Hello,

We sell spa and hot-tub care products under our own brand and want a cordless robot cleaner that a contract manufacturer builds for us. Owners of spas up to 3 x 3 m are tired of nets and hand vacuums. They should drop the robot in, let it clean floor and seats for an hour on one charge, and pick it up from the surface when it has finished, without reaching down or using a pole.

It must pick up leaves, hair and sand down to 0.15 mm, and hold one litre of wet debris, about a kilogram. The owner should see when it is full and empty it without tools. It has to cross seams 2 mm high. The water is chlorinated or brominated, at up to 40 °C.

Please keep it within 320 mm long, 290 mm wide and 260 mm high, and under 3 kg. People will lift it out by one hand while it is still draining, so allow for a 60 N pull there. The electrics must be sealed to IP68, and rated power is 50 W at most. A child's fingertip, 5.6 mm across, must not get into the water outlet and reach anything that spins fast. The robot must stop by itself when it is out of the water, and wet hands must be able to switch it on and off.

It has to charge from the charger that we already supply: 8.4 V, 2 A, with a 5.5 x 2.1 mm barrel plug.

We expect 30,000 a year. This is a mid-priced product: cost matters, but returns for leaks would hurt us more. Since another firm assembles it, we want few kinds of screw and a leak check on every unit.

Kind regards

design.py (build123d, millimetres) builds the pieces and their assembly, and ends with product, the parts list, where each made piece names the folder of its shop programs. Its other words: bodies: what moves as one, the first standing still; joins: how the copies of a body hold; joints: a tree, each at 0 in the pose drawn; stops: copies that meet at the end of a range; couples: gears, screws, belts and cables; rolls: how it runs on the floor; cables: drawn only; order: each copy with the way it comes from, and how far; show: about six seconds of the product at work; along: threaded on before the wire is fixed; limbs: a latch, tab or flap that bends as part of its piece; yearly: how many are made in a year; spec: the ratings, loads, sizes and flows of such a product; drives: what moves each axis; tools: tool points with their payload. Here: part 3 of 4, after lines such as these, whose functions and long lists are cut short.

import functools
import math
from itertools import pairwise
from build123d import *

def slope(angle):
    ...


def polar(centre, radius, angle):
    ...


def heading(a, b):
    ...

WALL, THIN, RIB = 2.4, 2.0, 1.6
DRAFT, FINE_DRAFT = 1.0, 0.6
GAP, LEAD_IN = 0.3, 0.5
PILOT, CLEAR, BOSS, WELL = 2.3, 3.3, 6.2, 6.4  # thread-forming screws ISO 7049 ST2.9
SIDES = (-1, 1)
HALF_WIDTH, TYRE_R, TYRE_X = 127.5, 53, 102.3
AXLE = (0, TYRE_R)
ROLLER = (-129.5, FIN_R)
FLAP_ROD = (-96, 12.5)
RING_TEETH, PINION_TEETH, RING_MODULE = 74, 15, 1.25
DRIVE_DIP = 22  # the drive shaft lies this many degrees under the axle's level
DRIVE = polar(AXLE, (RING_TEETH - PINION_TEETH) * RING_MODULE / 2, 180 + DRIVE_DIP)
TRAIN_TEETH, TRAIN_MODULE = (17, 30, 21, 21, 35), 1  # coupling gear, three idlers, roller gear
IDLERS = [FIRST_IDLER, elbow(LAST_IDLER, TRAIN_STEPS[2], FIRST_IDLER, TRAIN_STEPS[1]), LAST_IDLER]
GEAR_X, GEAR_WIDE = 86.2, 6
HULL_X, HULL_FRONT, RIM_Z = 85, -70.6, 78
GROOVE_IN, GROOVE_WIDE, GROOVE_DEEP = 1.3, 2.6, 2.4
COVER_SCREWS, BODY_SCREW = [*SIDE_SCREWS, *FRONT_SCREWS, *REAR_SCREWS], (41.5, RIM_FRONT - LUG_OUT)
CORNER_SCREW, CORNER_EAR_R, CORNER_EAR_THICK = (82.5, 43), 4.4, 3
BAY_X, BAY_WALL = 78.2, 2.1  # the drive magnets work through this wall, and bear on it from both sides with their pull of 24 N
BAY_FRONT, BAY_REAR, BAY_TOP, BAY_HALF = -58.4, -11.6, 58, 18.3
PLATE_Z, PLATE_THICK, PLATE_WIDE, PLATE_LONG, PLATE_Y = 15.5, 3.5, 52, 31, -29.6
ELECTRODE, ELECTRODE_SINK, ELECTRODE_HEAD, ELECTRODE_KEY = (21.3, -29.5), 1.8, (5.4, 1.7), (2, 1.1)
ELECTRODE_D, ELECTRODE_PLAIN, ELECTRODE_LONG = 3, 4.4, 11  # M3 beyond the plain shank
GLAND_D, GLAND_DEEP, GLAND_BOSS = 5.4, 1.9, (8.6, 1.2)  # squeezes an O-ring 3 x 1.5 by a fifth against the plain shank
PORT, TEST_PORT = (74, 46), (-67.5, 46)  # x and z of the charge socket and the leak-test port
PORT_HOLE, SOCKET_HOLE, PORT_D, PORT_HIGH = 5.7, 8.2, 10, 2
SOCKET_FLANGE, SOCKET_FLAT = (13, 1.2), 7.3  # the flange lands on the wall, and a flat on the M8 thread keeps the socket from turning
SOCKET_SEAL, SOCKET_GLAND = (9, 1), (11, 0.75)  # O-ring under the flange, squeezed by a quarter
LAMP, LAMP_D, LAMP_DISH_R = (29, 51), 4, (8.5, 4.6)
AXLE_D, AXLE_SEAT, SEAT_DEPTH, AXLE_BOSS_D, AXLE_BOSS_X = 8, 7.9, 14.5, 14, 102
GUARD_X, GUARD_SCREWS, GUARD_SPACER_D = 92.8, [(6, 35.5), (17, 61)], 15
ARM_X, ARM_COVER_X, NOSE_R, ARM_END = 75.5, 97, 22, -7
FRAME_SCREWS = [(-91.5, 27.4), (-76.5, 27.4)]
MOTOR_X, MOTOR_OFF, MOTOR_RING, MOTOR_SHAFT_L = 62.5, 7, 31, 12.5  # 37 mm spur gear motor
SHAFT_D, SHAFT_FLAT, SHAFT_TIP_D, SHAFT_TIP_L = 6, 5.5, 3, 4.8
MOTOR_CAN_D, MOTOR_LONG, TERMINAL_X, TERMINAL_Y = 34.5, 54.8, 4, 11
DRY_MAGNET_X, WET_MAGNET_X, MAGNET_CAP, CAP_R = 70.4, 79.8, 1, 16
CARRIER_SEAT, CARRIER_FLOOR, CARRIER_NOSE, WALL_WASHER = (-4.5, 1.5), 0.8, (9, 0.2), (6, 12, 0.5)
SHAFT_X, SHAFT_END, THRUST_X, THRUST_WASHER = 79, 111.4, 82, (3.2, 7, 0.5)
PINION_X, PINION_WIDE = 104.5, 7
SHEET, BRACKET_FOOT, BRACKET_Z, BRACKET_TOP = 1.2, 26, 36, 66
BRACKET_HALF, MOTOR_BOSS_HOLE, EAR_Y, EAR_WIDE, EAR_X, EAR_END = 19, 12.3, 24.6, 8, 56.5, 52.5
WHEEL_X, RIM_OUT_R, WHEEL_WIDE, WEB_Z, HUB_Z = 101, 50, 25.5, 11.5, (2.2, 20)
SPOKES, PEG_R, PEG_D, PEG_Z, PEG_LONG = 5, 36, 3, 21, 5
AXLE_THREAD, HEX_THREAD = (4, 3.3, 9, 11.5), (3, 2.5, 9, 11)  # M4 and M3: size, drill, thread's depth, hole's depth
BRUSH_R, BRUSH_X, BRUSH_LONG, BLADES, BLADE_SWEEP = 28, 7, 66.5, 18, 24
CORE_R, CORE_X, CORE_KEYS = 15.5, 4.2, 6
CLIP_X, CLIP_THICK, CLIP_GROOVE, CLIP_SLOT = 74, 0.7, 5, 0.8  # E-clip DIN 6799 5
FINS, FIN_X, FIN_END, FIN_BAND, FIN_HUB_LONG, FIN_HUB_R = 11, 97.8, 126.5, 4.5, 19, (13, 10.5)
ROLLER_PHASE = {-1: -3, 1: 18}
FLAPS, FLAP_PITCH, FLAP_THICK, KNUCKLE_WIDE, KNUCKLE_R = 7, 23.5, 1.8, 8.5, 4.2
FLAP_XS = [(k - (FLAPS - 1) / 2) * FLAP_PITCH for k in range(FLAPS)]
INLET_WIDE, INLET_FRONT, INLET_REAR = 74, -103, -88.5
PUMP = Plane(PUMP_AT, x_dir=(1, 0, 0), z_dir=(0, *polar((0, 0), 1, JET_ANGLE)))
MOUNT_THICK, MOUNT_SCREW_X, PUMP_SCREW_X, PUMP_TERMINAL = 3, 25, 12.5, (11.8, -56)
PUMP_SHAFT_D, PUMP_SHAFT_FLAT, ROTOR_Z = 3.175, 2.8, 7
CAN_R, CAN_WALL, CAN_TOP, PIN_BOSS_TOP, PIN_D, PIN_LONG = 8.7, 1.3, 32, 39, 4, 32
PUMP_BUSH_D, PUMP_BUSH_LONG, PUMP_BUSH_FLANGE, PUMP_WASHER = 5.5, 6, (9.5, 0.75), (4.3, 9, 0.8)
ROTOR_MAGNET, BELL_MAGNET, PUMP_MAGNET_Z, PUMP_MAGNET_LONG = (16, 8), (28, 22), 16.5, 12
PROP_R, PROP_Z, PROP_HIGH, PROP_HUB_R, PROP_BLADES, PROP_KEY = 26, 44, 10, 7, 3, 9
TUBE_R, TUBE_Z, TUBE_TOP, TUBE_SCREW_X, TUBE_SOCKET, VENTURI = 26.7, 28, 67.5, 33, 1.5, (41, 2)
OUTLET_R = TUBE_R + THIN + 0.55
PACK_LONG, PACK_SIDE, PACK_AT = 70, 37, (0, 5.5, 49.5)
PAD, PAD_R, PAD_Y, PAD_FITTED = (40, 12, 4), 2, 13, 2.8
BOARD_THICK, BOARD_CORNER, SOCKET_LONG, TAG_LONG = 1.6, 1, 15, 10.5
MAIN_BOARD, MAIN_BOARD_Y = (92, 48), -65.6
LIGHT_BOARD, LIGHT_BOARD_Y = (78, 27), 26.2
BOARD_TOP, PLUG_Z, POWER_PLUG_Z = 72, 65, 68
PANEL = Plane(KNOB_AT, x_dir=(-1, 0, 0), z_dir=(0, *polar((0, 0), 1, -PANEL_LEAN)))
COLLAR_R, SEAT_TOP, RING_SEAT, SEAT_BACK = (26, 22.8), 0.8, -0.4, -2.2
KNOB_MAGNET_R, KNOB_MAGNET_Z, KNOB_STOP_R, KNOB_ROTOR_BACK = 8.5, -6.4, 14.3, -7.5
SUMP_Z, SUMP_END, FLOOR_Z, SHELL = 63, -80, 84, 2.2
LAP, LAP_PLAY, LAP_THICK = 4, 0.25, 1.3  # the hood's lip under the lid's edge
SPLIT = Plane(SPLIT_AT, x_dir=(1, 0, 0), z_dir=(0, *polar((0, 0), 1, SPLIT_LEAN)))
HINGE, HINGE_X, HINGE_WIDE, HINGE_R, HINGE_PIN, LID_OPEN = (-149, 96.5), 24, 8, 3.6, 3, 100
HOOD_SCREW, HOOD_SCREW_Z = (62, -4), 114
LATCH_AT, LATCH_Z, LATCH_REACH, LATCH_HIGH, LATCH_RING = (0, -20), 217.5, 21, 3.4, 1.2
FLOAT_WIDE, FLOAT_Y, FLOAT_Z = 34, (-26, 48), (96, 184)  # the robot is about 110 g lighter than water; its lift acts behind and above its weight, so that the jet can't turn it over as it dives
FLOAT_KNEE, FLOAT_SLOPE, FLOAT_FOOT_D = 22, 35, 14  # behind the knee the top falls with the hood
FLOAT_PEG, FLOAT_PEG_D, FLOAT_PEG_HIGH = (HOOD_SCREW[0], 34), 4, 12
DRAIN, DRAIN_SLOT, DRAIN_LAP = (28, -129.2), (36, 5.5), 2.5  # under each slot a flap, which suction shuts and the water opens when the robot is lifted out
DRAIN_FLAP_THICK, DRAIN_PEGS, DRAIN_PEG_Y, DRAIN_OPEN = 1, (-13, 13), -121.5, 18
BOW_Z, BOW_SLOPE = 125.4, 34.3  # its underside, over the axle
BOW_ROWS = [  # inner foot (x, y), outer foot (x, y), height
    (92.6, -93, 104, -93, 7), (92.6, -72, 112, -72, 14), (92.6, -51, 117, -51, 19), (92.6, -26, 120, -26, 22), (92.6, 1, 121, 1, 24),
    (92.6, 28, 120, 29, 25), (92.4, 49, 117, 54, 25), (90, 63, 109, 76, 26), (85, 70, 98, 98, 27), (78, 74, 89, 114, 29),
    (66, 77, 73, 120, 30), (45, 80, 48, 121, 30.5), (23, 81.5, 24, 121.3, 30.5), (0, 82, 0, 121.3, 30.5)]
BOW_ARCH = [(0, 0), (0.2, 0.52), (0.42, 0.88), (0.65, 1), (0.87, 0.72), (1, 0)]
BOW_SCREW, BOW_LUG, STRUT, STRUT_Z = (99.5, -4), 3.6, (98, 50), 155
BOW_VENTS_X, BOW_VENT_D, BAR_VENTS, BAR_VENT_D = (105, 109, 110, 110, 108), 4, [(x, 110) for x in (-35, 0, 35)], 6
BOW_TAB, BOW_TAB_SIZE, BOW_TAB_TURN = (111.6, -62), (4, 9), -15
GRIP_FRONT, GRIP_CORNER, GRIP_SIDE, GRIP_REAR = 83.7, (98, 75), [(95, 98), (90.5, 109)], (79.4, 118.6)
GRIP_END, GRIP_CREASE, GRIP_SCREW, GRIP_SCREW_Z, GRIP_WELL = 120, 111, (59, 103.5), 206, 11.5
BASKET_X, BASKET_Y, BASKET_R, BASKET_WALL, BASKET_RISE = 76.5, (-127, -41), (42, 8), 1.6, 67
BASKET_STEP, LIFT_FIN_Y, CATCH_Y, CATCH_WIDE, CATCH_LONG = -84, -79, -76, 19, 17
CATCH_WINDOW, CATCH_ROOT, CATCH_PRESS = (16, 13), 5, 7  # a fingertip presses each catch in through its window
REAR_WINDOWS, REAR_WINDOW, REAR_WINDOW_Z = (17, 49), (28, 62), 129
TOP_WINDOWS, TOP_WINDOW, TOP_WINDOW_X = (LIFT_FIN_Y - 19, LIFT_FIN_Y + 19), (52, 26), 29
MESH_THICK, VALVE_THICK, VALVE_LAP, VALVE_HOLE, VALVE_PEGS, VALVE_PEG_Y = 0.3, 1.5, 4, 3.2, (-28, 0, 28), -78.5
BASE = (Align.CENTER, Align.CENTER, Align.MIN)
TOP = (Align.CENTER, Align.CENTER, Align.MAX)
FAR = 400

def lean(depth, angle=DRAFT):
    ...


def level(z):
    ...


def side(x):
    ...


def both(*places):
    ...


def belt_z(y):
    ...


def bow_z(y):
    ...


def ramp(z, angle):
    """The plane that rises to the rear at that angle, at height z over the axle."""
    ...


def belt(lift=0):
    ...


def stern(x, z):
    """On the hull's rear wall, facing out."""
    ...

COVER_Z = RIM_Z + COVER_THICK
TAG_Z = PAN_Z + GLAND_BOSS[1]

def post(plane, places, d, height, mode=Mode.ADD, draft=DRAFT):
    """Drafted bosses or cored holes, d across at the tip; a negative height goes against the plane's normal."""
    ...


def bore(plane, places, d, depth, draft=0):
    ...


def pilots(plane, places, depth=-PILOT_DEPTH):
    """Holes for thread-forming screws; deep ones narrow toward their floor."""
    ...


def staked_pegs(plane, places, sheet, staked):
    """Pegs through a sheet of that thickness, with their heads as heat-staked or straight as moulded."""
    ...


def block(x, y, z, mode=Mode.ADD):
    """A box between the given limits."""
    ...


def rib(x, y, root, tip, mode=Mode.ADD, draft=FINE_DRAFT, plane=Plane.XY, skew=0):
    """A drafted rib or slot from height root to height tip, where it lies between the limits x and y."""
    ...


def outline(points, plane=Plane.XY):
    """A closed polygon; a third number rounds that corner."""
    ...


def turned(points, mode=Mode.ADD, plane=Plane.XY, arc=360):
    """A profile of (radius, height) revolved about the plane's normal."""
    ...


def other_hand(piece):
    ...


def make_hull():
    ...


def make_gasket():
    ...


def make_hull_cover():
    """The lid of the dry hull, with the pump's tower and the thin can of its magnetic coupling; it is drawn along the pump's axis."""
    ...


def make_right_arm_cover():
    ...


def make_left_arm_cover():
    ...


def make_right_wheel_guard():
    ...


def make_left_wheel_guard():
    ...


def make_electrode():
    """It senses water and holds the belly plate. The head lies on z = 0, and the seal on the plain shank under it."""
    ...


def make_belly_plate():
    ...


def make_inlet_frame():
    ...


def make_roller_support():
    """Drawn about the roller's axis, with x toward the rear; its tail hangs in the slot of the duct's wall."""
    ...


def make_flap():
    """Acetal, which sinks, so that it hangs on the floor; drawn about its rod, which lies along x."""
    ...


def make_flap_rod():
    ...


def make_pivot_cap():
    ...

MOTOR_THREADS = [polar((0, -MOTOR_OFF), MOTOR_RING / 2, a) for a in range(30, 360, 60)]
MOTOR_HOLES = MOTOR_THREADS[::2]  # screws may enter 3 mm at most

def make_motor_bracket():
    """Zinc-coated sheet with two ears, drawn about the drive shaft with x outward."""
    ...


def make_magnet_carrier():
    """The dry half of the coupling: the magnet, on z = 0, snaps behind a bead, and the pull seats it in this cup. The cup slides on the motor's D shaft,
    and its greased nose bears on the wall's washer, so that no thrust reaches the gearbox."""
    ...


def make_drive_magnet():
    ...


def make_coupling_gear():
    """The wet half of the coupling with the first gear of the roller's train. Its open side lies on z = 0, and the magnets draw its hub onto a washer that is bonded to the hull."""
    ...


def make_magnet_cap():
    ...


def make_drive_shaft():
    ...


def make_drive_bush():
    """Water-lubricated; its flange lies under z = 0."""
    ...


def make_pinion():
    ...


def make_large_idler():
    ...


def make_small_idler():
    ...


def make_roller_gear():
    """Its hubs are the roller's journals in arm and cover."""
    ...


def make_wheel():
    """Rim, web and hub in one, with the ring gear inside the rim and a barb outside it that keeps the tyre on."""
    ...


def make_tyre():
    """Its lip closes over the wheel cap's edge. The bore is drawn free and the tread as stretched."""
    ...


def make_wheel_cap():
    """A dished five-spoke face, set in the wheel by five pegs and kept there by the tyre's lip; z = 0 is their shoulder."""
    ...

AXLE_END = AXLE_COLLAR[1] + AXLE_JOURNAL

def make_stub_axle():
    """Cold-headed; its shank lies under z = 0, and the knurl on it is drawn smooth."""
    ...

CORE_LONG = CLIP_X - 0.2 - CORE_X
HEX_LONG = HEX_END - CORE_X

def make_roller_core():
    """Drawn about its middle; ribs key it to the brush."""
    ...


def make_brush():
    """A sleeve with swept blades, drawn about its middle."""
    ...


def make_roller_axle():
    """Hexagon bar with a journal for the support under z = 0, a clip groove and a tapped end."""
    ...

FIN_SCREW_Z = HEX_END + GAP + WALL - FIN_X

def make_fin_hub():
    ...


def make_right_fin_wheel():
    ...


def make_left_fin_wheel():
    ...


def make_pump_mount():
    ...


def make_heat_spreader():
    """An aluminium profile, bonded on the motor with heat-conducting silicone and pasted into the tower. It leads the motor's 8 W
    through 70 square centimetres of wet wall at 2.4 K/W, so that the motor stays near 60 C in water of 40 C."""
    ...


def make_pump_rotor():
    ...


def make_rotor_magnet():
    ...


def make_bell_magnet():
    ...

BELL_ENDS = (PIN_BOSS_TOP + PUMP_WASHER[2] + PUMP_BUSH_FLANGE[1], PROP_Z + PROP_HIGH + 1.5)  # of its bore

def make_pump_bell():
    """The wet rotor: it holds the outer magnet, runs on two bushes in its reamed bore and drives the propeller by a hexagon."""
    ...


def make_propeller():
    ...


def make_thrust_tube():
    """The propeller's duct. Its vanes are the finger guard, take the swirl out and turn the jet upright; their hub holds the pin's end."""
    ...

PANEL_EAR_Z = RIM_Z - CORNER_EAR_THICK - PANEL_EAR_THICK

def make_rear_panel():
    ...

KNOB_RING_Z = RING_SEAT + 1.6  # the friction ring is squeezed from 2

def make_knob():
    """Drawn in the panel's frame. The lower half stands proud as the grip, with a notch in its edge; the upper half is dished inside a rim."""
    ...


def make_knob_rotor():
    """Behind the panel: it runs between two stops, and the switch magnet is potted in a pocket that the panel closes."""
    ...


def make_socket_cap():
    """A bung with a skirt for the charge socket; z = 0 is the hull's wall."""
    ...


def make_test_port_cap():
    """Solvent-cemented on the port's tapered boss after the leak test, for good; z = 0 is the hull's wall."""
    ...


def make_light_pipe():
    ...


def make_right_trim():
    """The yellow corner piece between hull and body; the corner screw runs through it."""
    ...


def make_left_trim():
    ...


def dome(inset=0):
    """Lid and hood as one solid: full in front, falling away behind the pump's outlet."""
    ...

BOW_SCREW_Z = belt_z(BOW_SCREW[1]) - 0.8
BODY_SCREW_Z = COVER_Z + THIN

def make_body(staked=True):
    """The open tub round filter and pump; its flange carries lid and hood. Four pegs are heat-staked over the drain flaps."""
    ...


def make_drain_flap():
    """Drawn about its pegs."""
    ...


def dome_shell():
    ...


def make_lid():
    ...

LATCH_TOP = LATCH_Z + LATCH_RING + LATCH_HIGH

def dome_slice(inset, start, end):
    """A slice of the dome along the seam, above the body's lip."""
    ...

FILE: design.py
def make_hood():
    with BuildPart() as wells:
        post(level(LATCH_Z), both(HOOD_SCREW), WELL + 2 * RIB, HOOD_SCREW_Z - LATCH_Z, draft=FINE_DRAFT)
        post(level(LATCH_Z), [LATCH_AT], BOSS, -9)
        add(dome(SHELL / 2), mode=Mode.INTERSECT)
    with BuildPart() as pad:
        post(level(LATCH_Z - 12), [LATCH_AT], 12, 12)
        add(dome(SHELL / 2), mode=Mode.SUBTRACT)
    with BuildPart() as lap:  # the lid closes on it, so that the pump draws no water through the seam
        for inset, start, end in ((SHELL + LAP_PLAY, -LAP, 1), (SHELL / 2, 0, LAP / 2)):
            add(dome_slice(inset, start, end))
        add(dome(SHELL + LAP_PLAY + LAP_THICK), mode=Mode.SUBTRACT)
    with BuildPart() as hood:
        add(dome_shell())
        split(bisect_by=SPLIT, keep=Keep.TOP)
        add(lap.part)
        add(wells.part)
        add(pad.part)
        bore(level(LATCH_Z), both(HOOD_SCREW), WELL, HOOD_SCREW_Z + THIN - LATCH_Z, FINE_DRAFT)
        bore(level(HOOD_SCREW_Z), both(HOOD_SCREW), CLEAR, THIN)
        post(level(LATCH_Z), [LATCH_AT], 5.8, LATCH_TOP - LATCH_Z)
        pilots(level(LATCH_TOP), [LATCH_AT], -11.5)
        bore(PUMP.offset(TUBE_Z), [(0, 0)], 2 * OUTLET_R, 2 * TUBE_TOP)
    return hood.part


def make_latch():
    """A turn button; z = 0 is the hood's pad."""
    with BuildPart() as latch:
        with BuildSketch(level(LATCH_RING)):
            Circle(7.5)
            add(outline([(-7.4, 0), (-4.5, -LATCH_REACH, 3.5), (4.5, -LATCH_REACH, 3.5), (7.4, 0)]))
        extrude(amount=LATCH_HIGH, taper=DRAFT)
        rib((-1, 1), (1.5 - LATCH_REACH, -7), LATCH_RING + 1, LATCH_RING + LATCH_HIGH + 5, draft=2)
        rib((-1, 1), (1 - LATCH_REACH, 5 - LATCH_REACH), LATCH_RING + 1, 0.05, draft=30)
        bore(level(LATCH_RING), [(0, 0)], 6.15, LATCH_HIGH, DRAFT)
    return latch.part


def make_float():
    """Closed-cell foam for the right or left of the pump. It stands on two feet, high under the hood; drawn about the hood's screw."""
    floor = FLOOR_Z + THIN
    under, top = (z - floor for z in FLOAT_Z)
    screw_at, peg_at = (0, 0), (0, FLOAT_PEG[1] - HOOD_SCREW[1])
    with BuildPart() as foam:
        with BuildSketch(level(under)), Locations((0, sum(FLOAT_Y) / 2 - HOOD_SCREW[1])):
            RectangleRounded(FLOAT_WIDE, FLOAT_Y[1] - FLOAT_Y[0], 6)
        extrude(amount=top - under, taper=DRAFT)
        split(bisect_by=ramp(top + (FLOAT_KNEE - HOOD_SCREW[1]) * slope(FLOAT_SLOPE), -FLOAT_SLOPE), keep=Keep.BOTTOM)
        fillet(foam.edges().filter_by(lambda edge: edge.bounding_box().min.Z > under + 1), 3)
        post(level(under), [screw_at, peg_at], FLOAT_FOOT_D, -under)
        with BuildSketch(level(HOOD_SCREW_Z - floor)), Locations((0, 6)):
            SlotCenterToCenter(12, 12, rotation=90)
        extrude(amount=top, taper=-DRAFT, mode=Mode.SUBTRACT)
        bore(Plane.XY, [screw_at], BOSS + 0.1, HOOD_SCREW_Z - floor, FINE_DRAFT)
        bore(Plane.XY, [peg_at], FLOAT_PEG_D + 0.1, FLOAT_PEG_HIGH + 1, DRAFT)
    return foam.part


def bow_stations():
    """The handle's rows from the right tip round to the left one, with a smooth row between each two."""
    rows = BOW_ROWS + [(-a, b, -c, d, h) for a, b, c, d, h in BOW_ROWS[-2::-1]]
    ends = [tuple(2 * u - v for u, v in zip(rows[0], rows[1])), *rows, tuple(2 * u - v for u, v in zip(rows[-1], rows[-2]))]
    between = [tuple((9 * (q + r) - p - s) / 16 for p, q, r, s in zip(*ends[k:k + 4])) for k in range(len(rows) - 1)]
    return [row for pair in zip(rows, between) for row in pair] + rows[-1:]


@functools.cache
def bow(inset=0):
    """The handle's outside, or with an inset what lies within it; it runs on under the handle's rim."""
    sections, rows = [], bow_stations()
    if inset:
        tip = tuple(a + (b - a) * inset / 8 for a, b in zip(rows[0], rows[1]))
        rows = [tip, *rows[1:-1], (-tip[0], tip[1], -tip[2], *tip[3:])]
    for xi, yi, xo, yo, high in rows:
        across = Vector(xo - xi, yo - yi, 0)
        inner, outer = Vector(xi, yi, 0) + across.normalized() * inset * 1.15, Vector(xo, yo, 0) - across.normalized() * inset * 1.1
        at = lambda u, h: (p := inner + (outer - inner) * u) + Vector(0, 0, bow_z(p.Y) + h)
        arch = [at(u, v * (high - inset * 1.2)) for u, v in BOW_ARCH]
        low = [at(-0.02, -1 - inset), *arch[1:-1], at(1.005, -1 - inset)]
        sections.append(Face(Wire([Edge.make_spline(low, parameters=[0, 1, 1.9, 2.7, 3.5, 4.7]), Edge.make_line(low[-1], low[0])])))
    with BuildPart() as shape:
        loft(sections)
    return shape.part


BOW_RIBS_Y = (-62, -30, BOW_SCREW[1], 24, STRUT[1])


def make_handle():
    """A bow that is open below: mudguards over the wheels that rise into the carrying bar."""
    with BuildPart() as inside:
        for at, z in ((BOW_SCREW, BOW_SCREW_Z), (STRUT, STRUT_Z), (GRIP_SCREW, GRIP_SCREW_Z)):
            post(level(z + 30), both(at), BOSS, -30, draft=FINE_DRAFT)
        for x, y in both(*[(108, y) for y in BOW_RIBS_Y]):
            rib((x - 17, x + 17), (y - RIB / 2, y + RIB / 2), bow_z(y) + 30, bow_z(y) + 3)
        (x, y), (thick, long) = BOW_TAB, BOW_TAB_SIZE
        for s in SIDES:  # tabs inside the mudguards' tips
            rib((-thick / 2, thick / 2), (-long / 2, long / 2), bow_z(y) + 30, bow_z(y + long / 2) + 1, plane=Plane(Location((s * x, y, 0), s * BOW_TAB_TURN)))
    with BuildPart() as handle:
        add(bow())
        split(bisect_by=ramp(BOW_Z, BOW_SLOPE), keep=Keep.TOP)
        add(bow(SHELL) - inside.part, mode=Mode.SUBTRACT)
        for at, z, depth in ((BOW_SCREW, BOW_SCREW_Z, 9), (STRUT, STRUT_Z, 9), (GRIP_SCREW, GRIP_SCREW_Z, 9)):
            post(level(z + 8), both(at), BOSS - 0.1, -8, draft=FINE_DRAFT)
            pilots(level(z), both(at), depth)
        # vents before each rib and in the bar, so that no air stays under the bow
        for x, y in zip(BOW_VENTS_X, (y - BOW_VENT_D for y in BOW_RIBS_Y)):
            bore(level(bow_z(y) + 12), both((x, y)), BOW_VENT_D, 20)
        bore(level(GRIP_SCREW_Z + 12), BAR_VENTS, BAR_VENT_D, 20)
    return handle.part


def grip_section():
    """The yellow grip seen from below."""
    with BuildSketch(level(150)) as section:
        with BuildLine():
            ThreePointArc((0, GRIP_FRONT), (GRIP_CORNER[0] / 2, GRIP_FRONT - (GRIP_FRONT - GRIP_CORNER[1]) / 4), GRIP_CORNER)
            ThreePointArc(GRIP_CORNER, *GRIP_SIDE)
            Line(GRIP_SIDE[1], GRIP_REAR)
            ThreePointArc(GRIP_REAR, (GRIP_REAR[0] / 2, GRIP_END - (GRIP_END - GRIP_REAR[1]) / 4), (0, GRIP_END))
            Line((0, GRIP_END), (0, GRIP_FRONT))
        make_face()
        fillet(section.vertices().filter_by(lambda v: v.X > 1 and v.Y > 100), 8)
        mirror(about=Plane.YZ)
    return section.sketch


def make_grip():
    x, y = GRIP_SCREW
    with BuildPart() as wells:
        post(level(bow_z(y) - 8), both(GRIP_SCREW), GRIP_WELL + 2 * RIB - 0.6, GRIP_SCREW_Z + 8 - bow_z(y))
        split(bisect_by=ramp(BOW_Z - 1, BOW_SLOPE), keep=Keep.TOP)
    with BuildPart() as grip:
        extrude(grip_section(), 80)
        extrude(outline([(70, bow_z(70)), (70, bow_z(70) - 2), (GRIP_CREASE, bow_z(GRIP_CREASE) - 3.6, 30), (GRIP_END + 2, bow_z(GRIP_END + 2) - 1.6), (GRIP_END + 2, bow_z(GRIP_END + 2))], side(0)), FAR, both=True, mode=Mode.INTERSECT)
        add(wells.part)
        bore(level(bow_z(y) - 10), both(GRIP_SCREW), GRIP_WELL - 0.6, GRIP_SCREW_Z - THIN + 10 - bow_z(y), DRAFT)
        bore(level(GRIP_SCREW_Z), both(GRIP_SCREW), CLEAR, -THIN)
    return grip.part


# ---------------------------------------------------------------- filter

BASKET_TOP = belt_z(BASKET_Y[1]) + BASKET_RISE + 5
BASKET_FLOOR = FLOOR_Z + THIN + BASKET_WALL
REAR_WALL = Plane((0, BASKET_Y[1] - lean(BASKET_TOP - REAR_WINDOW_Z, FINE_DRAFT), REAR_WINDOW_Z), x_dir=(-1, 0, 0), z_dir=(0, 1, -slope(FINE_DRAFT)))
FILTER_TOP = belt(BASKET_RISE)
CATCH_Z = belt_z(CATCH_Y) + BASKET_RISE - CATCH_LONG
CATCH_SLOTS = [((s * (BASKET_X - 2.5), s * (BASKET_X + 1)), (CATCH_Y - CATCH_WINDOW[0] / 2, CATCH_Y + CATCH_WINDOW[0] / 2), (CATCH_Z - CATCH_WINDOW[1], CATCH_Z + 0.15)) for s in SIDES]


def basket_body(inset=0, floors=None):
    """The basket's outside, or with an inset what lies within it."""
    floors = inset if floors is None else floors
    x, front, rear = BASKET_X - inset, BASKET_Y[0] + inset, BASKET_Y[1] - inset
    with BuildPart() as body:
        section = outline([(-x, front, BASKET_R[0] - inset), (x, front, BASKET_R[0] - inset), (x, rear, BASKET_R[1] - inset), (-x, rear, BASKET_R[1] - inset)], level(BASKET_TOP))
        extrude(-section, BASKET_TOP - SUMP_Z - THIN - floors, taper=FINE_DRAFT)
        rise = FLOOR_Z + THIN + floors
        extrude(outline([(BASKET_STEP - floors - 0.4, SUMP_Z), (0, SUMP_Z), (0, rise), (BASKET_STEP - floors, rise)], side(0)), FAR, both=True, mode=Mode.SUBTRACT)
    return body.part


def chimney(grow, mode, top=BASKET_FLOOR):
    half, room = INLET_WIDE / 2, RIB + 0.1 + grow
    rib((-half - room, half + room), (INLET_FRONT - room, INLET_REAR + room), SUMP_Z + THIN, top, mode)


def make_filter_basket(staked=True):
    """Its three pegs are moulded straight and heat-staked over the check flap."""
    pegs = [(x, VALVE_PEG_Y) for x in VALVE_PEGS]
    with BuildPart() as basket:
        add(basket_body())
        split(bisect_by=FILTER_TOP, keep=Keep.BOTTOM)
        add(basket_body(BASKET_WALL), mode=Mode.SUBTRACT)
        chimney(VALVE_LAP - RIB - 0.1, Mode.ADD)
        chimney(0, Mode.SUBTRACT, BASKET_FLOOR - BASKET_WALL)
        rib((-INLET_WIDE / 2, INLET_WIDE / 2), (INLET_FRONT, INLET_REAR), BASKET_FLOOR - BASKET_WALL, BASKET_FLOOR, Mode.SUBTRACT, 20)  # leaves the flap's seat
        staked_pegs(level(BASKET_FLOOR), pegs, VALVE_THICK, staked)
        with BuildSketch(REAR_WALL), Locations(*both(*[(x, 0) for x in REAR_WINDOWS])):
            RectangleRounded(*REAR_WINDOW, 3)
        extrude(amount=-3, mode=Mode.SUBTRACT)
        for slot in CATCH_SLOTS:
            block(*slot, Mode.SUBTRACT)
    return basket.part

def make_filter_top():
    """Drawn on the basket's rim. The pads of its two catches spring into the basket's windows, and the fin that lifts it spans from one to the other."""
    wall, rim, end = BASKET_X - BASKET_WALL - 0.4, CATCH_Z + CATCH_LONG, CATCH_Z - CATCH_WINDOW[1]
    arm = [(wall + 0.05, rim + 4), (wall - 0.35, end - 1), (wall - 0.6, end - 2), (wall - 1.55, end - 2), (wall - 1.95, rim + 4)]
    pad = [(wall - 1, CATCH_Z), (wall + 1.1, CATCH_Z), (wall + 1, end + 4), (wall - 0.4, end + 0.3), (wall - 1, end + 0.3)]
    with BuildPart() as catch:
        extrude(outline(arm, Plane.XZ.offset(-CATCH_Y)), CATCH_WIDE, both=True)
        rib((0, BASKET_X), (CATCH_Y - CATCH_WIDE / 2, CATCH_Y + CATCH_WIDE / 2), rim + 4, end - 2, Mode.INTERSECT)
        extrude(outline(pad, Plane.XZ.offset(-CATCH_Y)), CATCH_WINDOW[0] / 2 - GAP, both=True)
        split(bisect_by=belt(BASKET_RISE + 1), keep=Keep.BOTTOM)
    with BuildPart() as skirt:
        add(basket_body(BASKET_WALL + 0.2))
        split(bisect_by=belt(BASKET_RISE - 2.9), keep=Keep.TOP)
        split(bisect_by=belt(BASKET_RISE + 1), keep=Keep.BOTTOM)
        add(basket_body(2 * BASKET_WALL), mode=Mode.SUBTRACT)
    with BuildPart() as top:
        add(basket_body())
        split(bisect_by=FILTER_TOP, keep=Keep.TOP)
        split(bisect_by=belt(BASKET_RISE + THIN), keep=Keep.BOTTOM)
        add(skirt.part)
        add([catch.part, other_hand(catch.part)])
        with BuildSketch(level(BASKET_TOP)), Locations(*both(*[(TOP_WINDOW_X, y) for y in TOP_WINDOWS])):
            RectangleRounded(*TOP_WINDOW, 3)
        extrude(amount=-40, mode=Mode.SUBTRACT)
        with BuildPart(mode=Mode.PRIVATE) as fin:
            rib((8 - BASKET_X, BASKET_X - 8), (LIFT_FIN_Y - 0.8, LIFT_FIN_Y + 0.8), BASKET_TOP - 25, BASKET_TOP + 30)
            split(bisect_by=belt(BASKET_RISE + 1), keep=Keep.TOP)
            add(dome(SHELL + GAP), mode=Mode.INTERSECT)
        add(fin.part)
    return top.part


REAR_MESH = (2 * REAR_WINDOWS[1] + REAR_WINDOW[0] + 6, REAR_WINDOW[1] + 7, 5)  # with a margin for the weld
TOP_MESH = (2 * TOP_WINDOW_X + TOP_WINDOW[0] + 6, TOP_WINDOW[1] + 7, 5)
VALVE_LINE = [(s * (INLET_WIDE / 2 + VALVE_LAP), y, 2) for y, ways in ((INLET_FRONT - VALVE_LAP - VALVE_PEG_Y, SIDES), (5, SIDES[::-1])) for s in ways]


def mesh(size):
    """100 micron polyester cloth."""
    with BuildPart() as cloth:
        with BuildSketch():
            RectangleRounded(*size)
        extrude(amount=MESH_THICK)
    return cloth.part


def make_rear_mesh():
    return mesh(REAR_MESH)


def make_top_mesh():
    return mesh(TOP_MESH)


def make_check_flap():
    """It lies on the chimney and keeps the dirt in when the pump stops, under 0.35 m of water or more; drawn about its pegs."""
    with BuildPart() as flap:
        extrude(outline(VALVE_LINE), VALVE_THICK)
        bore(Plane.XY, [(x, 0) for x in VALVE_PEGS], VALVE_HOLE, VALVE_THICK)
    return flap.part


# ---------------------------------------------------------------- boards and bought parts

def board(size):
    """Drawn bare, without its parts and plugs."""
    with BuildPart() as bare:
        with BuildSketch():
            RectangleRounded(*size, BOARD_CORNER)
        extrude(amount=BOARD_THICK)
    return bare.part


def make_main_board():
    return board(MAIN_BOARD)


def make_light_board():
    return board(LIGHT_BOARD)


def make_battery_pad():
    with BuildPart() as pad:
        with BuildSketch():
            RectangleRounded(*PAD[:2], PAD_R)
        extrude(amount=PAD[2])
    return pad.part


def make_battery():
    """Four 18650 cells and their protection board in a shrink sleeve."""
    with BuildPart() as pack:
        with BuildSketch(side(0)):
            RectangleRounded(PACK_SIDE, PACK_SIDE, PACK_SIDE / 4)
        extrude(amount=PACK_LONG / 2, both=True)
    return pack.part


def make_drive_motor():
    with BuildPart() as motor:
        with Locations((0, -MOTOR_OFF, 0)):
            Cylinder(18.5, 24, align=TOP)  # gearbox
            Cylinder(MOTOR_CAN_D / 2, MOTOR_LONG, align=TOP)
            Cylinder(5, MOTOR_LONG + 2.5, align=TOP)
            with Locations(*both((TERMINAL_Y, 0, -MOTOR_LONG))):
                Box(0.5, 3, MOTOR_X - MOTOR_LONG - TERMINAL_X + 1, align=TOP)  # terminals
        Cylinder(6, 3, align=BASE)
        Cylinder(SHAFT_D / 2 + 0.03, 12, mode=Mode.SUBTRACT)
        bore(Plane.XY, MOTOR_THREADS, 3, -3.5)
    return motor.part


def make_drive_motor_shaft():
    with BuildPart() as shaft:
        turned([(0, -5.9), (SHAFT_D / 2, -5.9), (SHAFT_D / 2, MOTOR_SHAFT_L - 0.5), (SHAFT_D / 2 - 0.5, MOTOR_SHAFT_L), (0, MOTOR_SHAFT_L)])
        block((-4, 4), (SHAFT_FLAT - SHAFT_D / 2, 4), (DRY_MAGNET_X + CARRIER_SEAT[0] - LEAD_IN - MOTOR_X, MOTOR_SHAFT_L), Mode.SUBTRACT)
    return shaft.part


def make_pump_motor():
    with BuildPart() as motor:
        turned([(0, -53), (6.5, -53), (6.5, -50), (17.4, -50), (17.4, -43), (17.9, -43), (17.9, 0, 0.9), (6.5, 0), (6.5, 4.5), (PUMP_SHAFT_D / 2 + 0.02, 4.5), (PUMP_SHAFT_D / 2 + 0.02, -5.5), (0, -5.5)])
        with Locations(*both((PUMP_TERMINAL[0], 0, PUMP_TERMINAL[1]))):
            Box(0.4, 3.6, 6, align=BASE)  # terminals
        bore(Plane.XY, both((PUMP_SCREW_X, 0)), 3, -3.5)
    return motor.part


def make_pump_motor_shaft():
    with BuildPart() as shaft:
        turned([(0, -5.4), (PUMP_SHAFT_D / 2, -5.4), (PUMP_SHAFT_D / 2, 15.8), (PUMP_SHAFT_D / 2 - 0.2, 16), (0, 16)])
        block((-2, 2), (PUMP_SHAFT_FLAT - PUMP_SHAFT_D / 2, 2), (ROTOR_Z, 16), Mode.SUBTRACT)
    return shaft.part


def make_pump_bush():
    """The flange lies on z = 0."""
    flange_d, flange = PUMP_BUSH_FLANGE
    r, end = PUMP_BUSH_D / 2, flange - PUMP_BUSH_LONG
    with BuildPart() as bush:
        turned([(PIN_D / 2, end), (r - GAP, end), (r, end + LEAD_IN), (r, 0), (flange_d / 2, 0), (flange_d / 2, flange, 0.15), (PIN_D / 2 + 0.2, flange), (PIN_D / 2, flange - 0.2)])
    return bush.part


def make_charge_socket():
    """For a 5.5 x 2.1 barrel plug."""
    flange_d, flange = SOCKET_FLANGE
    with BuildPart() as socket:
        turned([(0, -11), (3.25, -11), (3.25, -8), (4, -8), (4, 0), (flange_d / 2, 0), (flange_d / 2, flange), (PORT_D / 2, flange), (PORT_D / 2, flange + PORT_HIGH),
                (PORT_HOLE / 2, flange + PORT_HIGH), (PORT_HOLE / 2, -7), (1, -7), (1, -3), (0, -3)])
        block((SOCKET_FLAT - 4, 5), (-5, 5), (-11, 0), Mode.SUBTRACT)
        with Locations((-2, 0, -11), (2, 0, -11)):
            Box(0.4, 2, SOCKET_LONG - 11, align=TOP)  # tags
    return socket.part


def nut(thread, flats, high):
    with BuildPart() as hexagon_nut:
        with BuildSketch():
            RegularPolygon(flats / 2, 6, major_radius=False)
            Circle(thread / 2, mode=Mode.SUBTRACT)
        extrude(amount=high)
    return hexagon_nut.part


def make_lock_nut():
    """ISO 10511 M3."""
    with BuildPart() as lock_nut:
        add(nut(3, 5.5, 2.4))
        turned([(1.5, 2.4), (2.6, 2.4), (2.6, 4, 0.6), (1.5, 4)])
    return lock_nut.part


def screw(d, long, head_d, head_high, drive, tapping=False):
    """A pan or button head on z = 0, with a cross recess or a hexagon socket of size drive."""
    point = [(0.1 * d, -long), (d / 2, 0.8 * d - long)] if tapping else [(d / 2 - 0.35, -long), (d / 2, 0.35 - long)]
    with BuildPart() as fastener:
        turned([(0, -long), *point, (d / 2, 0), (head_d / 2, 0), (head_d / 2, head_high, head_high * (0.6 if tapping else 0.85)), (0, head_high)])
        with BuildSketch(level(head_high)):
            if tapping:
                Rectangle(drive, 0.7)
                Rectangle(0.7, drive)
            else:
                RegularPolygon(drive / 2, 6, major_radius=False)
        extrude(amount=-0.6 * head_high, mode=Mode.SUBTRACT)
    return fastener.part


def washer(hole, outside, thick):
    with BuildPart() as disc:
        turned([(hole / 2, 0), (outside / 2, 0), (outside / 2, thick), (hole / 2, thick)])
    return disc.part


def dowel(d, long):
    with BuildPart() as pin:
        turned([(0, 0), (0.4 * d, 0), (d / 2, 0.1 * d), (d / 2, long - 0.1 * d), (0.4 * d, long), (0, long)])
    return pin.part


def make_hinge_pin():
    """A light slotted spring pin, ISO 13337, as it sits in its hole."""
    with BuildPart() as pin:
        add(dowel(HINGE_PIN, 2 * HINGE_WIDE))
        bore(Plane.XY, [(0, 0)], HINGE_PIN - 0.7, 2 * HINGE_WIDE)
        block((-0.2, 0.2), (0, -HINGE_PIN), (0, 2 * HINGE_WIDE), Mode.SUBTRACT)
    return pin.part


def o_ring(hole, cord):
    with BuildPart() as ring:
        Torus((hole + cord) / 2, cord / 2)
    return ring.part


def make_e_clip():
    with BuildPart() as clip:
        with BuildSketch():
            Circle(5.5)
            Circle(CLIP_GROOVE / 2, mode=Mode.SUBTRACT)
            Polygon((0, -2.05), (1.5, -2.05), (6, -3.2), (6, 3.2), (1.5, 2.05), (0, 2.05), align=None, mode=Mode.SUBTRACT)
        extrude(amount=CLIP_THICK)
    return clip.part


def make_solder_tag():
    with BuildPart() as tag:
        with BuildSketch():
            Circle(2.75)
            with Locations((TAG_LONG / 2, 0)):
                SlotCenterToCenter(TAG_LONG, 3)
            Circle(1.6, mode=Mode.SUBTRACT)
            with Locations((TAG_LONG, 0)):
                Circle(0.7, mode=Mode.SUBTRACT)
        extrude(amount=0.3)
    return tag.part


def make_switch_magnet():
    with BuildPart() as magnet:
        Cylinder(3, 3, align=BASE)
    return magnet.part


# ---------------------------------------------------------------- assembly

def across(s, x, at, turn=0):
    """On a transverse axis at (y, z), facing outward on side s, with the piece's x turned up from the robot's y."""
    return Plane((s * x, *at), x_dir=(0, *polar((0, 0), 1, turn)), z_dir=(s, 0, 0)).location


def meshed(phase, a, teeth_a, b, teeth_b):
    """The phase of the gear at b that meshes with the gear at a."""
    way = heading(a, b)
    return way + 180 + 180 / teeth_b - (phase - way) * teeth_a / teeth_b


def phases(s):
    """Of the five gears in an arm, from the drive shaft to the roller."""
    centres, turns = [DRIVE, *IDLERS, ROLLER], [180 + ROLLER_PHASE[s]]
    for k in range(4, 0, -1):
        turns.insert(0, meshed(turns[0], centres[k], TRAIN_TEETH[k], centres[k - 1], TRAIN_TEETH[k - 1]))
    return turns


def wheel_phase(s):
    way = 180 + DRIVE_DIP
    return way + (phases(s)[0] - way) * PINION_TEETH / RING_TEETH


def on_drive(s, x):
    return across(s, x, DRIVE, phases(s)[0])


def on_bay_wall(s):
    """On the dry side of the magnets' wall, facing the motor."""
    x = BAY_X - BAY_WALL - lean(BAY_TOP - DRIVE[1], FINE_DRAFT)
    return Plane((s * x, *DRIVE), x_dir=(0, 1, 0), z_dir=(-s, 0, slope(FINE_DRAFT))).location


def on_roller(s, x, turn=0):
    return across(s, x, ROLLER, phases(s)[4] + turn)


def on_pump(z, x=0, under=False):
    return PUMP.location * Location((x, 0, z), (180 * under, 0, 0))


def upright(places, z):
    return [Location((x, y, z)) for x, y in places]


def inverted(places, z):
    return [Location((x, y, z), (180, 0, 0)) for x, y in places]


def outward(places, x):
    return [across(s, x, at) for s in SIDES for at in places]


MOTOR_PLACES = {s: across(s, MOTOR_X, DRIVE, 90 + 90 * s) for s in SIDES}
BRACKET_SCREWS = [(s * EAR_X, DRIVE[0] + way * EAR_Y) for s in SIDES for way in SIDES]
MAIN_BOARD_AT = Plane((0, MAIN_BOARD_Y, BOARD_TOP - MAIN_BOARD[1] / 2), x_dir=(-1, 0, 0), z_dir=(0, 1, 0))
LIGHT_BOARD_AT = Plane((0, LIGHT_BOARD_Y, BOARD_TOP - LIGHT_BOARD[1] / 2), x_dir=(-1, 0, 0), z_dir=(0, 1, 0))
TOP_MESH_PLACES = [Plane((0, y, belt_z(y) + BASKET_RISE + THIN), x_dir=(1, 0, 0), z_dir=FILTER_TOP.z_dir).location for y in TOP_WINDOWS]
SCREW_GROUPS = {  # the ST2.9 x 9.5 screws, by what they hold
    "brackets": upright(BRACKET_SCREWS, BRACKET_Z + SHEET),
    "pump mount": [on_pump(0, s * MOUNT_SCREW_X, True) for s in SIDES],
    "cover": upright(both(*COVER_SCREWS), COVER_Z),
    "inlet frame": outward(FRAME_SCREWS, ARM_X + WALL + 0.3),
    "arm covers": outward(IDLERS, ARM_COVER_X - WALL),
    "guards": outward(GUARD_SCREWS, GUARD_X + THIN),
    "knob": [PANEL.location * Location((0, 0, KNOB_ROTOR_BACK), (180, 0, 0))],
    "tube": [on_pump(TUBE_Z + WALL, s * TUBE_SCREW_X) for s in SIDES],
    "hood": upright(both(HOOD_SCREW), HOOD_SCREW_Z + THIN),
    "latch": upright([LATCH_AT], LATCH_TOP + 0.8),
    "grip": inverted(both(GRIP_SCREW), GRIP_SCREW_Z - THIN),
    "handle": inverted(both(BOW_SCREW), BOW_SCREW_Z - BOW_LUG) + inverted(both(STRUT), STRUT_Z - THIN),
}

if __name__ == "__main__":
    here = Location()
    wheel, tyre, wheel_cap, stub_axle = make_wheel(), make_tyre(), make_wheel_cap(), make_stub_axle()
    motor, motor_shaft, bracket, carrier, magnet = make_drive_motor(), make_drive_motor_shaft(), make_motor_bracket(), make_magnet_carrier(), make_drive_magnet()
    coupling, magnet_cap, drive_shaft, bush, pinion = make_coupling_gear(), make_magnet_cap(), make_drive_shaft(), make_drive_bush(), make_pinion()
    large_idler, small_idler, roller_gear = make_large_idler(), make_small_idler(), make_roller_gear()
    core, brush, roller_axle, fin_hub, e_clip = make_roller_core(), make_brush(), make_roller_axle(), make_fin_hub(), make_e_clip()
    flap, pivot_cap, drain_flap, light_pipe, foam, top_mesh, tag = make_flap(), make_pivot_cap(), make_drain_flap(), make_light_pipe(), make_float(), make_top_mesh(), make_solder_tag()
    short_screw, long_screw, corner_screw = screw(2.9, 9.5, 5.5, 2.4, 3, True), screw(2.9, 13, 5.5, 2.4, 3, True), screw(3.5, 19, 6.6, 2.9, 3.8, True)
    m3x4, m3x6, m3x10, m4x8 = *(screw(3, long, 5.7, 1.65, 2) for long in (4, 6, 10)), screw(4, 8, 7.6, 2.2, 2.5)
    electrode, lock_nut, electrode_seal = make_electrode(), make_lock_nut(), o_ring(ELECTRODE_D, 1.5)
    axle_washer, drive_washer, hinge_pin = washer(4.3, 12, 1), washer(*THRUST_WASHER), make_hinge_pin()
    wall_washer, pump_bush = washer(*WALL_WASHER), make_pump_bush()
    axle_end = AXLE_BOSS_X + AXLE_END
    assembly = Compound(children=[
        here * make_hull(),  # Hull-1
        Location((0, 0, RIM_Z - GROOVE_DEEP)) * make_gasket(),  # Gasket-1
        here * make_hull_cover(),  # Hull cover-1
        Location((0, 0, PLATE_Z)) * make_belly_plate(),  # Belly plate-1
        *[place * electrode for place in inverted(both(ELECTRODE), PLATE_Z + ELECTRODE_SINK)],  # Electrode
        *[place * electrode_seal for place in upright(both(ELECTRODE), PLATE_Z + PLATE_THICK + GLAND_DEEP / 2)],  # Electrode seal
        *[Location((x, y, TAG_Z), (0, 0, 90 + math.copysign(90, x))) * tag for x, y in both(ELECTRODE)],  # Solder tag
        *[place * lock_nut for place in upright(both(ELECTRODE), TAG_Z + 0.3)],  # Electrode nut
        here * make_left_arm_cover(),  # Left arm cover-1
        here * make_right_arm_cover(),  # Right arm cover-1
        here * make_left_wheel_guard(),  # Left wheel guard-1
        here * make_right_wheel_guard(),  # Right wheel guard-1
        here * make_inlet_frame(),  # Inlet frame-1
        across(1, 0, ROLLER) * make_roller_support(),  # Roller support-1
        *[Location((x, *FLAP_ROD)) * flap for x in FLAP_XS],  # Flap
        across(1, 0, FLAP_ROD) * make_flap_rod(),  # Flap rod-1
        *[across(s, HULL_X + 0.1, FLAP_ROD) * pivot_cap for s in SIDES],  # Pivot cap
        *[MOTOR_PLACES[s] * motor for s in SIDES],  # Drive motor
        *[on_drive(s, MOTOR_X) * motor_shaft for s in SIDES],  # Drive motor shaft
        *[Location((s * MOTOR_X, *DRIVE), (0, 0, 90 - 90 * s)) * bracket for s in SIDES],  # Motor bracket
        *[MOTOR_PLACES[s] * Location((*at, SHEET)) * m3x4 for s in SIDES for at in MOTOR_HOLES],  # Motor screw
        *[on_bay_wall(s) * wall_washer for s in SIDES],  # Wall washer
        *[on_drive(s, DRY_MAGNET_X) * carrier for s in SIDES],  # Magnet carrier
        *[on_drive(s, x) * magnet for x in (DRY_MAGNET_X, WET_MAGNET_X) for s in SIDES],  # Drive magnet
        *[on_drive(s, WET_MAGNET_X - MAGNET_CAP) * magnet_cap for s in SIDES],  # Magnet cap
        *[on_drive(s, WET_MAGNET_X) * coupling for s in SIDES],  # Coupling gear
        *[across(s, THRUST_X, DRIVE) * drive_washer for s in SIDES],  # Drive washer
        *[on_drive(s, SHAFT_X) * drive_shaft for s in SIDES],  # Drive shaft
        *[across(s, ARM_COVER_X - WALL, DRIVE) * bush for s in SIDES],  # Drive bush
        *[on_drive(s, PINION_X) * pinion for s in SIDES],  # Pinion
        *[across(s, GEAR_X, IDLERS[0], phases(s)[1]) * large_idler for s in SIDES],  # Large idler
        *[across(s, GEAR_X, IDLERS[k], phases(s)[k + 1]) * small_idler for k in (1, 2) for s in SIDES],  # Small idler
        *[on_roller(s, GEAR_X) * roller_gear for s in SIDES],  # Roller gear
        *[on_roller(s, CORE_X) * roller_axle for s in SIDES],  # Roller axle
        *[on_roller(s, CLIP_X) * e_clip for s in SIDES],  # E-clip
        *[on_roller(s, CORE_X + CORE_LONG / 2) * core for s in SIDES],  # Roller core
        *[across(1, s * (BRUSH_X + BRUSH_LONG / 2), ROLLER, phases(s)[4]) * brush for s in SIDES],  # Brush
        *[on_roller(s, FIN_X) * fin_hub for s in SIDES],  # Fin hub
        on_roller(-1, FIN_X, 90) * make_left_fin_wheel(),  # Left fin wheel-1
        on_roller(1, FIN_X, 90) * make_right_fin_wheel(),  # Right fin wheel-1
        *[on_roller(s, FIN_X + FIN_SCREW_Z) * m3x10 for s in SIDES],  # Fin screw
        *[across(s, AXLE_BOSS_X, AXLE) * stub_axle for s in SIDES],  # Stub axle
        *[across(s, WHEEL_X, AXLE, wheel_phase(s)) * wheel for s in SIDES],  # Wheel
        *[across(s, TYRE_X, AXLE) * tyre for s in SIDES],  # Tyre
        *[across(s, WHEEL_X + PEG_Z, AXLE, wheel_phase(s)) * wheel_cap for s in SIDES],  # Wheel cap
        *[across(s, axle_end, AXLE) * axle_washer for s in SIDES],  # Axle washer
        *[across(s, axle_end + 1, AXLE) * m4x8 for s in SIDES],  # Axle screw
        on_pump(0) * make_pump_motor(),  # Pump motor-1
        on_pump(0) * make_pump_motor_shaft(),  # Pump motor shaft-1
        on_pump(0) * make_pump_mount(),  # Pump mount-1
        on_pump(0) * make_heat_spreader(),  # Heat spreader-1
        *[on_pump(MOUNT_THICK, s * PUMP_SCREW_X) * m3x6 for s in SIDES],  # Pump motor screw
        on_pump(0) * make_pump_rotor(),  # Pump rotor-1
        on_pump(PUMP_MAGNET_Z) * make_rotor_magnet(),  # Rotor magnet-1
        on_pump(PUMP_MAGNET_Z) * make_bell_magnet(),  # Bell magnet-1
        on_pump(0) * make_pump_bell(),  # Pump bell-1
        *[on_pump(z, under=z < PROP_Z) * pump_bush for z in BELL_ENDS],  # Pump bush
        on_pump(0) * make_propeller(),  # Propeller-1
        on_pump(CAN_TOP) * dowel(PIN_D, PIN_LONG),  # Propeller pin-1
        on_pump(PIN_BOSS_TOP) * washer(*PUMP_WASHER),  # Thrust washer-1
        on_pump(0) * make_thrust_tube(),  # Thrust tube-1
        Location(PACK_AT) * make_battery(),  # Battery-1
        Location((0, PAD_Y, PACK_AT[2] + PACK_SIDE / 2)) * make_battery_pad(),  # Battery pad-1
        MAIN_BOARD_AT.location * make_main_board(),  # Main board-1
        LIGHT_BOARD_AT.location * make_light_board(),  # Light board-1
        *[stern(*at).location * light_pipe for at in both(LAMP)],  # Light pipe
        stern(*PORT).location * make_charge_socket(),  # Charge socket-1
        stern(*PORT).offset(-SOCKET_GLAND[1] / 2).location * o_ring(*SOCKET_SEAL),  # Socket seal-1
        stern(*PORT).offset(-WALL - 2).location * nut(8, 10, 2),  # Socket nut-1
        stern(*PORT).location * make_socket_cap(),  # Socket cap-1
        stern(*TEST_PORT).location * make_test_port_cap(),  # Test port cap-1
        here * make_rear_panel(),  # Rear panel-1
        PANEL.location * make_knob(),  # Knob-1
        PANEL.offset((RING_SEAT + KNOB_RING_Z) / 2).location * o_ring(11, 2),  # Knob ring-1
        PANEL.location * make_knob_rotor(),  # Knob rotor-1
        PANEL.location * Location((KNOB_MAGNET_R, 0, KNOB_MAGNET_Z)) * make_switch_magnet(),  # Switch magnet-1
        here * make_left_trim(),  # Left trim-1
        here * make_right_trim(),  # Right trim-1
        here * make_body(),  # Body-1
        *[place * drain_flap for place in upright(both((DRAIN[0], DRAIN_PEG_Y)), SUMP_Z - DRAIN_FLAP_THICK)],  # Drain flap
        *[place * foam for place in upright(both(HOOD_SCREW), FLOOR_Z + THIN)],  # Float
        here * make_hood(),  # Hood-1
        here * make_lid(),  # Lid-1
        *[across(s, HINGE_X + GAP, HINGE) * hinge_pin for s in SIDES],  # Hinge pin
        Location((*LATCH_AT, LATCH_Z)) * make_latch(),  # Latch-1
        Location((*LATCH_AT, LATCH_Z + LATCH_RING / 2)) * o_ring(7, 1.5),  # Latch ring-1
        Location((*LATCH_AT, LATCH_TOP)) * washer(3.2, 9, 0.8),  # Latch washer-1
        here * make_handle(),  # Handle-1
        here * make_grip(),  # Grip-1
        here * make_filter_basket(),  # Filter basket-1
        here * make_filter_top(),  # Filter top-1
        REAR_WALL.location * make_rear_mesh(),  # Rear mesh-1
        *[place * top_mesh for place in TOP_MESH_PLACES],  # Top mesh
        Location((0, VALVE_PEG_Y, BASKET_FLOOR)) * make_check_flap(),  # Check flap-1
        *[place * short_screw for places in SCREW_GROUPS.values() for place in places],  # Screw
        *[place * long_screw for place in upright(both(BODY_SCREW), BODY_SCREW_Z)],  # Body screw
        *[place * corner_screw for place in inverted(both(CORNER_SCREW), PANEL_EAR_Z)],  # Corner screw
    ])


GREY, DARK, BLACK, YELLOW, WHITE, SILVER = (f"{colour} plastic" for colour in ("#7e7e7e", "#3c3f45", "#1c1c1c", "#e4ea00", "#e8e8e4", "#a6a8aa"))
POM, STAINLESS, RUBBER = "acetal (POM)", "stainless steel 316", "rubber EPDM"
MADE = {
    "Hull": ("ABS", GREY), "Gasket": ("silicone", "#3a78c2 rubber"), "Hull cover": ("ABS", GREY), "Belly plate": ("ABS", GREY), "Electrode": (STAINLESS, "stainless steel"),
    "Left arm cover": ("ABS", GREY), "Right arm cover": ("ABS", GREY), "Left wheel guard": ("ABS", SILVER), "Right wheel guard": ("ABS", SILVER),
    "Inlet frame": ("ABS", GREY), "Roller support": (POM, BLACK), "Flap": (POM, BLACK), "Flap rod": (STAINLESS, "stainless steel"), "Pivot cap": (POM, GREY),
    "Motor bracket": ("galvanised steel DX51D", "zinc steel"), "Magnet carrier": (POM, WHITE), "Magnet cap": (POM, WHITE), "Coupling gear": (POM, WHITE),
    "Drive shaft": (STAINLESS, "stainless steel"), "Drive bush": (POM, WHITE), "Pinion": (POM, WHITE), "Large idler": (POM, WHITE), "Small idler": (POM, WHITE),
    "Roller gear": (POM, BLACK), "Roller axle": (STAINLESS, "stainless steel"), "Roller core": ("ABS", BLACK), "Brush": (RUBBER, "black rubber"),
    "Fin hub": ("ABS", WHITE), "Left fin wheel": ("TPU", BLACK), "Right fin wheel": ("TPU", BLACK),
    "Stub axle": (STAINLESS, "stainless steel"), "Wheel": (POM, GREY), "Tyre": (RUBBER, "black rubber"), "Wheel cap": ("ASA", SILVER),
    "Heat spreader": ("aluminium 6063-T6", "aluminium"), "Test port cap": ("ABS", GREY), "Drain flap": ("silicone", "black rubber"),
    "Pump mount": ("PA6-GF30", BLACK), "Pump rotor": ("PA6-GF30", BLACK), "Pump bell": ("PPS-GF40", BLACK), "Propeller": ("PA6-GF30", BLACK), "Thrust tube": ("ASA", GREY),
    "Battery pad": ("foam", "dark grey foam"), "Main board": ("FR4", "green"), "Light board": ("FR4", "green"), "Light pipe": ("PC", "clear"),
    "Socket cap": ("silicone", "black rubber"), "Rear panel": ("PC", "#85878a plastic"), "Knob": ("PC", "#d5d8db plastic"), "Knob rotor": ("ABS", GREY),
    "Left trim": ("ASA", YELLOW), "Right trim": ("ASA", YELLOW), "Body": ("ASA", DARK), "Float": ("foam", "white foam"), "Hood": ("ASA", DARK), "Lid": ("PC", "clear"),
    "Latch": ("ASA", YELLOW), "Handle": ("ASA", DARK), "Grip": ("ASA", YELLOW), "Filter basket": ("PP", GREY), "Filter top": ("PP", GREY),
    "Rear mesh": ("fabric", "white fabric"), "Top mesh": ("fabric", "white fabric"), "Check flap": ("silicone", "white rubber"),
}
pieces = {name: {"folder": name.lower().replace(" ", "_"), "material": material, "finish": finish} for name, (material, finish) in MADE.items()}
pieces["Filter basket"]["set"] = pieces["Body"]["set"] = True


def tapped(d, pitch, places, top, depth):
    return [{"male": False, "d": d, "pitch": pitch, "from": [*at, top], "to": [*at, top - depth]} for at in places]


def a4(name):
    return {"bought": name, "material": STAINLESS, "finish": "stainless steel"}


def neodymium(name, grams):
    return {"bought": name, "material": "neodymium", "finish": "nickel", "grams": grams}


DRIVE_MOTOR = "gear motor 37 mm, 6 V, 100 rpm, 0.35 N m, with short shaft and boss"
PUMP_MOTOR = "brushed DC motor 545, 7.4 V 30 W, 3500 rpm, 0.06 N m, 0.4 ohm, with thermal cut-out, D shaft"
SOCKET = "sealed DC barrel socket, panel 5.5 x 2.1, M8 with flat, flange 13, IP68, 12 V 3 A"
pieces["Stub axle"]["threads"] = tapped(4, 0.7, [(0, 0)], AXLE_END, AXLE_THREAD[2])
pieces["Electrode"]["threads"] = [{"male": True, "d": ELECTRODE_D, "pitch": 0.5, "from": [0, 0, -ELECTRODE_PLAIN - 0.3], "to": [0, 0, -ELECTRODE_LONG]}]
pieces["Roller axle"]["threads"] = tapped(3, 0.5, [(0, 0)], HEX_LONG, HEX_THREAD[2])

pieces |= {
    "Drive motor": {"bought": DRIVE_MOTOR, "material": "steel", "finish": "zinc steel", "grams": 158, "threads": tapped(3, 0.5, MOTOR_THREADS, 0, 3.5)},
    "Drive motor shaft": {"bought": DRIVE_MOTOR, "material": "steel", "finish": "steel", "grams": 5},
    "Pump motor": {"bought": PUMP_MOTOR, "material": "steel", "finish": "zinc steel", "grams": 158, "threads": tapped(3, 0.5, both((PUMP_SCREW_X, 0)), 0, 3.5)},
    "Pump motor shaft": {"bought": PUMP_MOTOR, "material": "steel", "finish": "steel", "grams": 1.3},
    "Drive magnet": neodymium("ring magnet 30 x 12 x 4, neodymium N42, 6 poles on its face, with keyway", 18),
    "Rotor magnet": neodymium("ring magnet 16 x 8 x 12, neodymium, 4 poles", 13),
    "Bell magnet": {**neodymium("ring magnet 28 x 22 x 12, neodymium, 4 poles, sealed in plastic", 17), "finish": BLACK},
    "Switch magnet": {"bought": "MAGNET 6x3"},
    "Battery": {"bought": "lithium-ion battery pack 2S2P 18650, 7.4 V 6.6 Ah, with protection board and thermistor", "finish": "#2a62b8 plastic", "grams": 205},
    "Charge socket": {"bought": SOCKET, "material": "PA6-GF30", "finish": BLACK, "grams": 2, "threads": [{"male": True, "d": 8, "pitch": 1, "from": [0, 0, -8], "to": [0, 0, 0]}]},
    "Socket nut": {"bought": "panel nut M8 x 1", "material": "brass", "finish": "nickel", "grams": 0.7, "threads": tapped(8, 1, [(0, 0)], 2, 2)},
    "Solder tag": {"bought": "solder tag M3, straight", "material": "brass", "finish": "tin", "grams": 0.1},
    "Screw": a4("TAPPING 2.9x9.5"), "Body screw": a4("TAPPING 2.9x13"), "Corner screw": a4("TAPPING 3.5x19"),
    "Motor screw": a4("ISO7380 M3x4"), "Pump motor screw": a4("ISO7380 M3x6"), "Fin screw": a4("ISO7380 M3x10"), "Axle screw": a4("ISO7380 M4x8"),
    "Electrode nut": a4("ISO10511 M3"), "Thrust washer": a4("ISO7089 M4"), "Drive washer": a4("ISO7089 M3"), "E-clip": a4("DIN6799 5"), "Propeller pin": a4("ISO2338 4x32"),
    "Wall washer": {**a4("shim ring DIN 988 6 x 12 x 0.5, stainless"), "grams": 0.33},
    "Pump bush": {"bought": "flanged bush 4 x 5.5 x 6, bearing plastic for running under water", "material": "PPS-GF40", "finish": "#55585c plastic", "grams": 0.16},
    "Hinge pin": {**a4("slotted spring pin ISO 13337 3 x 16, light duty, stainless"), "grams": 0.3},
    "Axle washer": {**a4("large washer ISO7093 M4, 12 x 1"), "grams": 0.8}, "Latch washer": {**a4("large washer ISO7093 M3, 9 x 0.8"), "grams": 0.35},
    "Electrode seal": {"bought": "ORING 3x1.5", "material": RUBBER}, "Socket seal": {"bought": "ORING 9x1", "material": RUBBER},
    "Knob ring": {"bought": "ORING 11x2", "material": "silicone"}, "Latch ring": {"bought": "ORING 7x1.5", "material": "silicone"},
}

def copies(name, *numbers):
    return [f"{name}-{n}" for n in numbers]


def screws(group, half=None):
    """The names of the screws of one group, or of its left or right half."""
    first = 1 + sum(len(SCREW_GROUPS[g]) for g in list(SCREW_GROUPS)[:list(SCREW_GROUPS).index(group)])
    return [f"Screw-{first + k}" for k, place in enumerate(SCREW_GROUPS[group]) if half is None or place.position.X * half > 0]


def hinge(name, at, axis=(1, 0, 0), **more):
    return {"name": name, "type": "hinge", "on": "frame", "moves": name, "at": list(at), "axis": list(axis), **more}


def put(names, way, travel, **more):
    return {"put": [names] if isinstance(names, str) else names, "from": list(way), "travel": travel, **more}


def group(name, first, *steps):
    return {"group": name, "steps": [{"put": [first] if isinstance(first, str) else first}, *steps]}


UP, DOWN, REAR, AHEAD = (0, 0, 1), (0, 0, -1), (0, 1, 0), (0, -1, 0)
JET, OUT, STERN_OUT = tuple(PUMP.z_dir), tuple(PANEL.z_dir), tuple(stern(0, 0).z_dir)
INTO_PUMP, INTO_PANEL, STERN_IN = (tuple(-v for v in way) for way in (JET, OUT, STERN_OUT))
HANDS = {-1: "left", 1: "right"}
WHEEL_RATIO = RING_TEETH / PINION_TEETH  # with the arm's train the brushes' rim runs 1.3 times as fast as the tyres
CATCH_AT = (BASKET_X - BASKET_WALL - 1, CATCH_Y, CATCH_Z + CATCH_LONG - CATCH_ROOT)

bodies = {
    "frame": [],
    "propeller": ["Pump motor shaft-1", "Pump rotor-1", "Rotor magnet-1", "Bell magnet-1", "Pump bell-1", *copies("Pump bush", 1, 2), "Propeller-1"],
    "knob": ["Knob-1", "Knob rotor-1", "Switch magnet-1", *screws("knob")],
    "socket cap": ["Socket cap-1"], "lid": ["Lid-1"], "latch": ["Latch-1"],
    "filter": ["Filter basket-1", "Rear mesh-1", "Check flap-1"], "filter top": ["Filter top-1", *copies("Top mesh", 1, 2)],
    **{f"flap {k + 1}": [f"Flap-{k + 1}"] for k in range(FLAPS)},
}
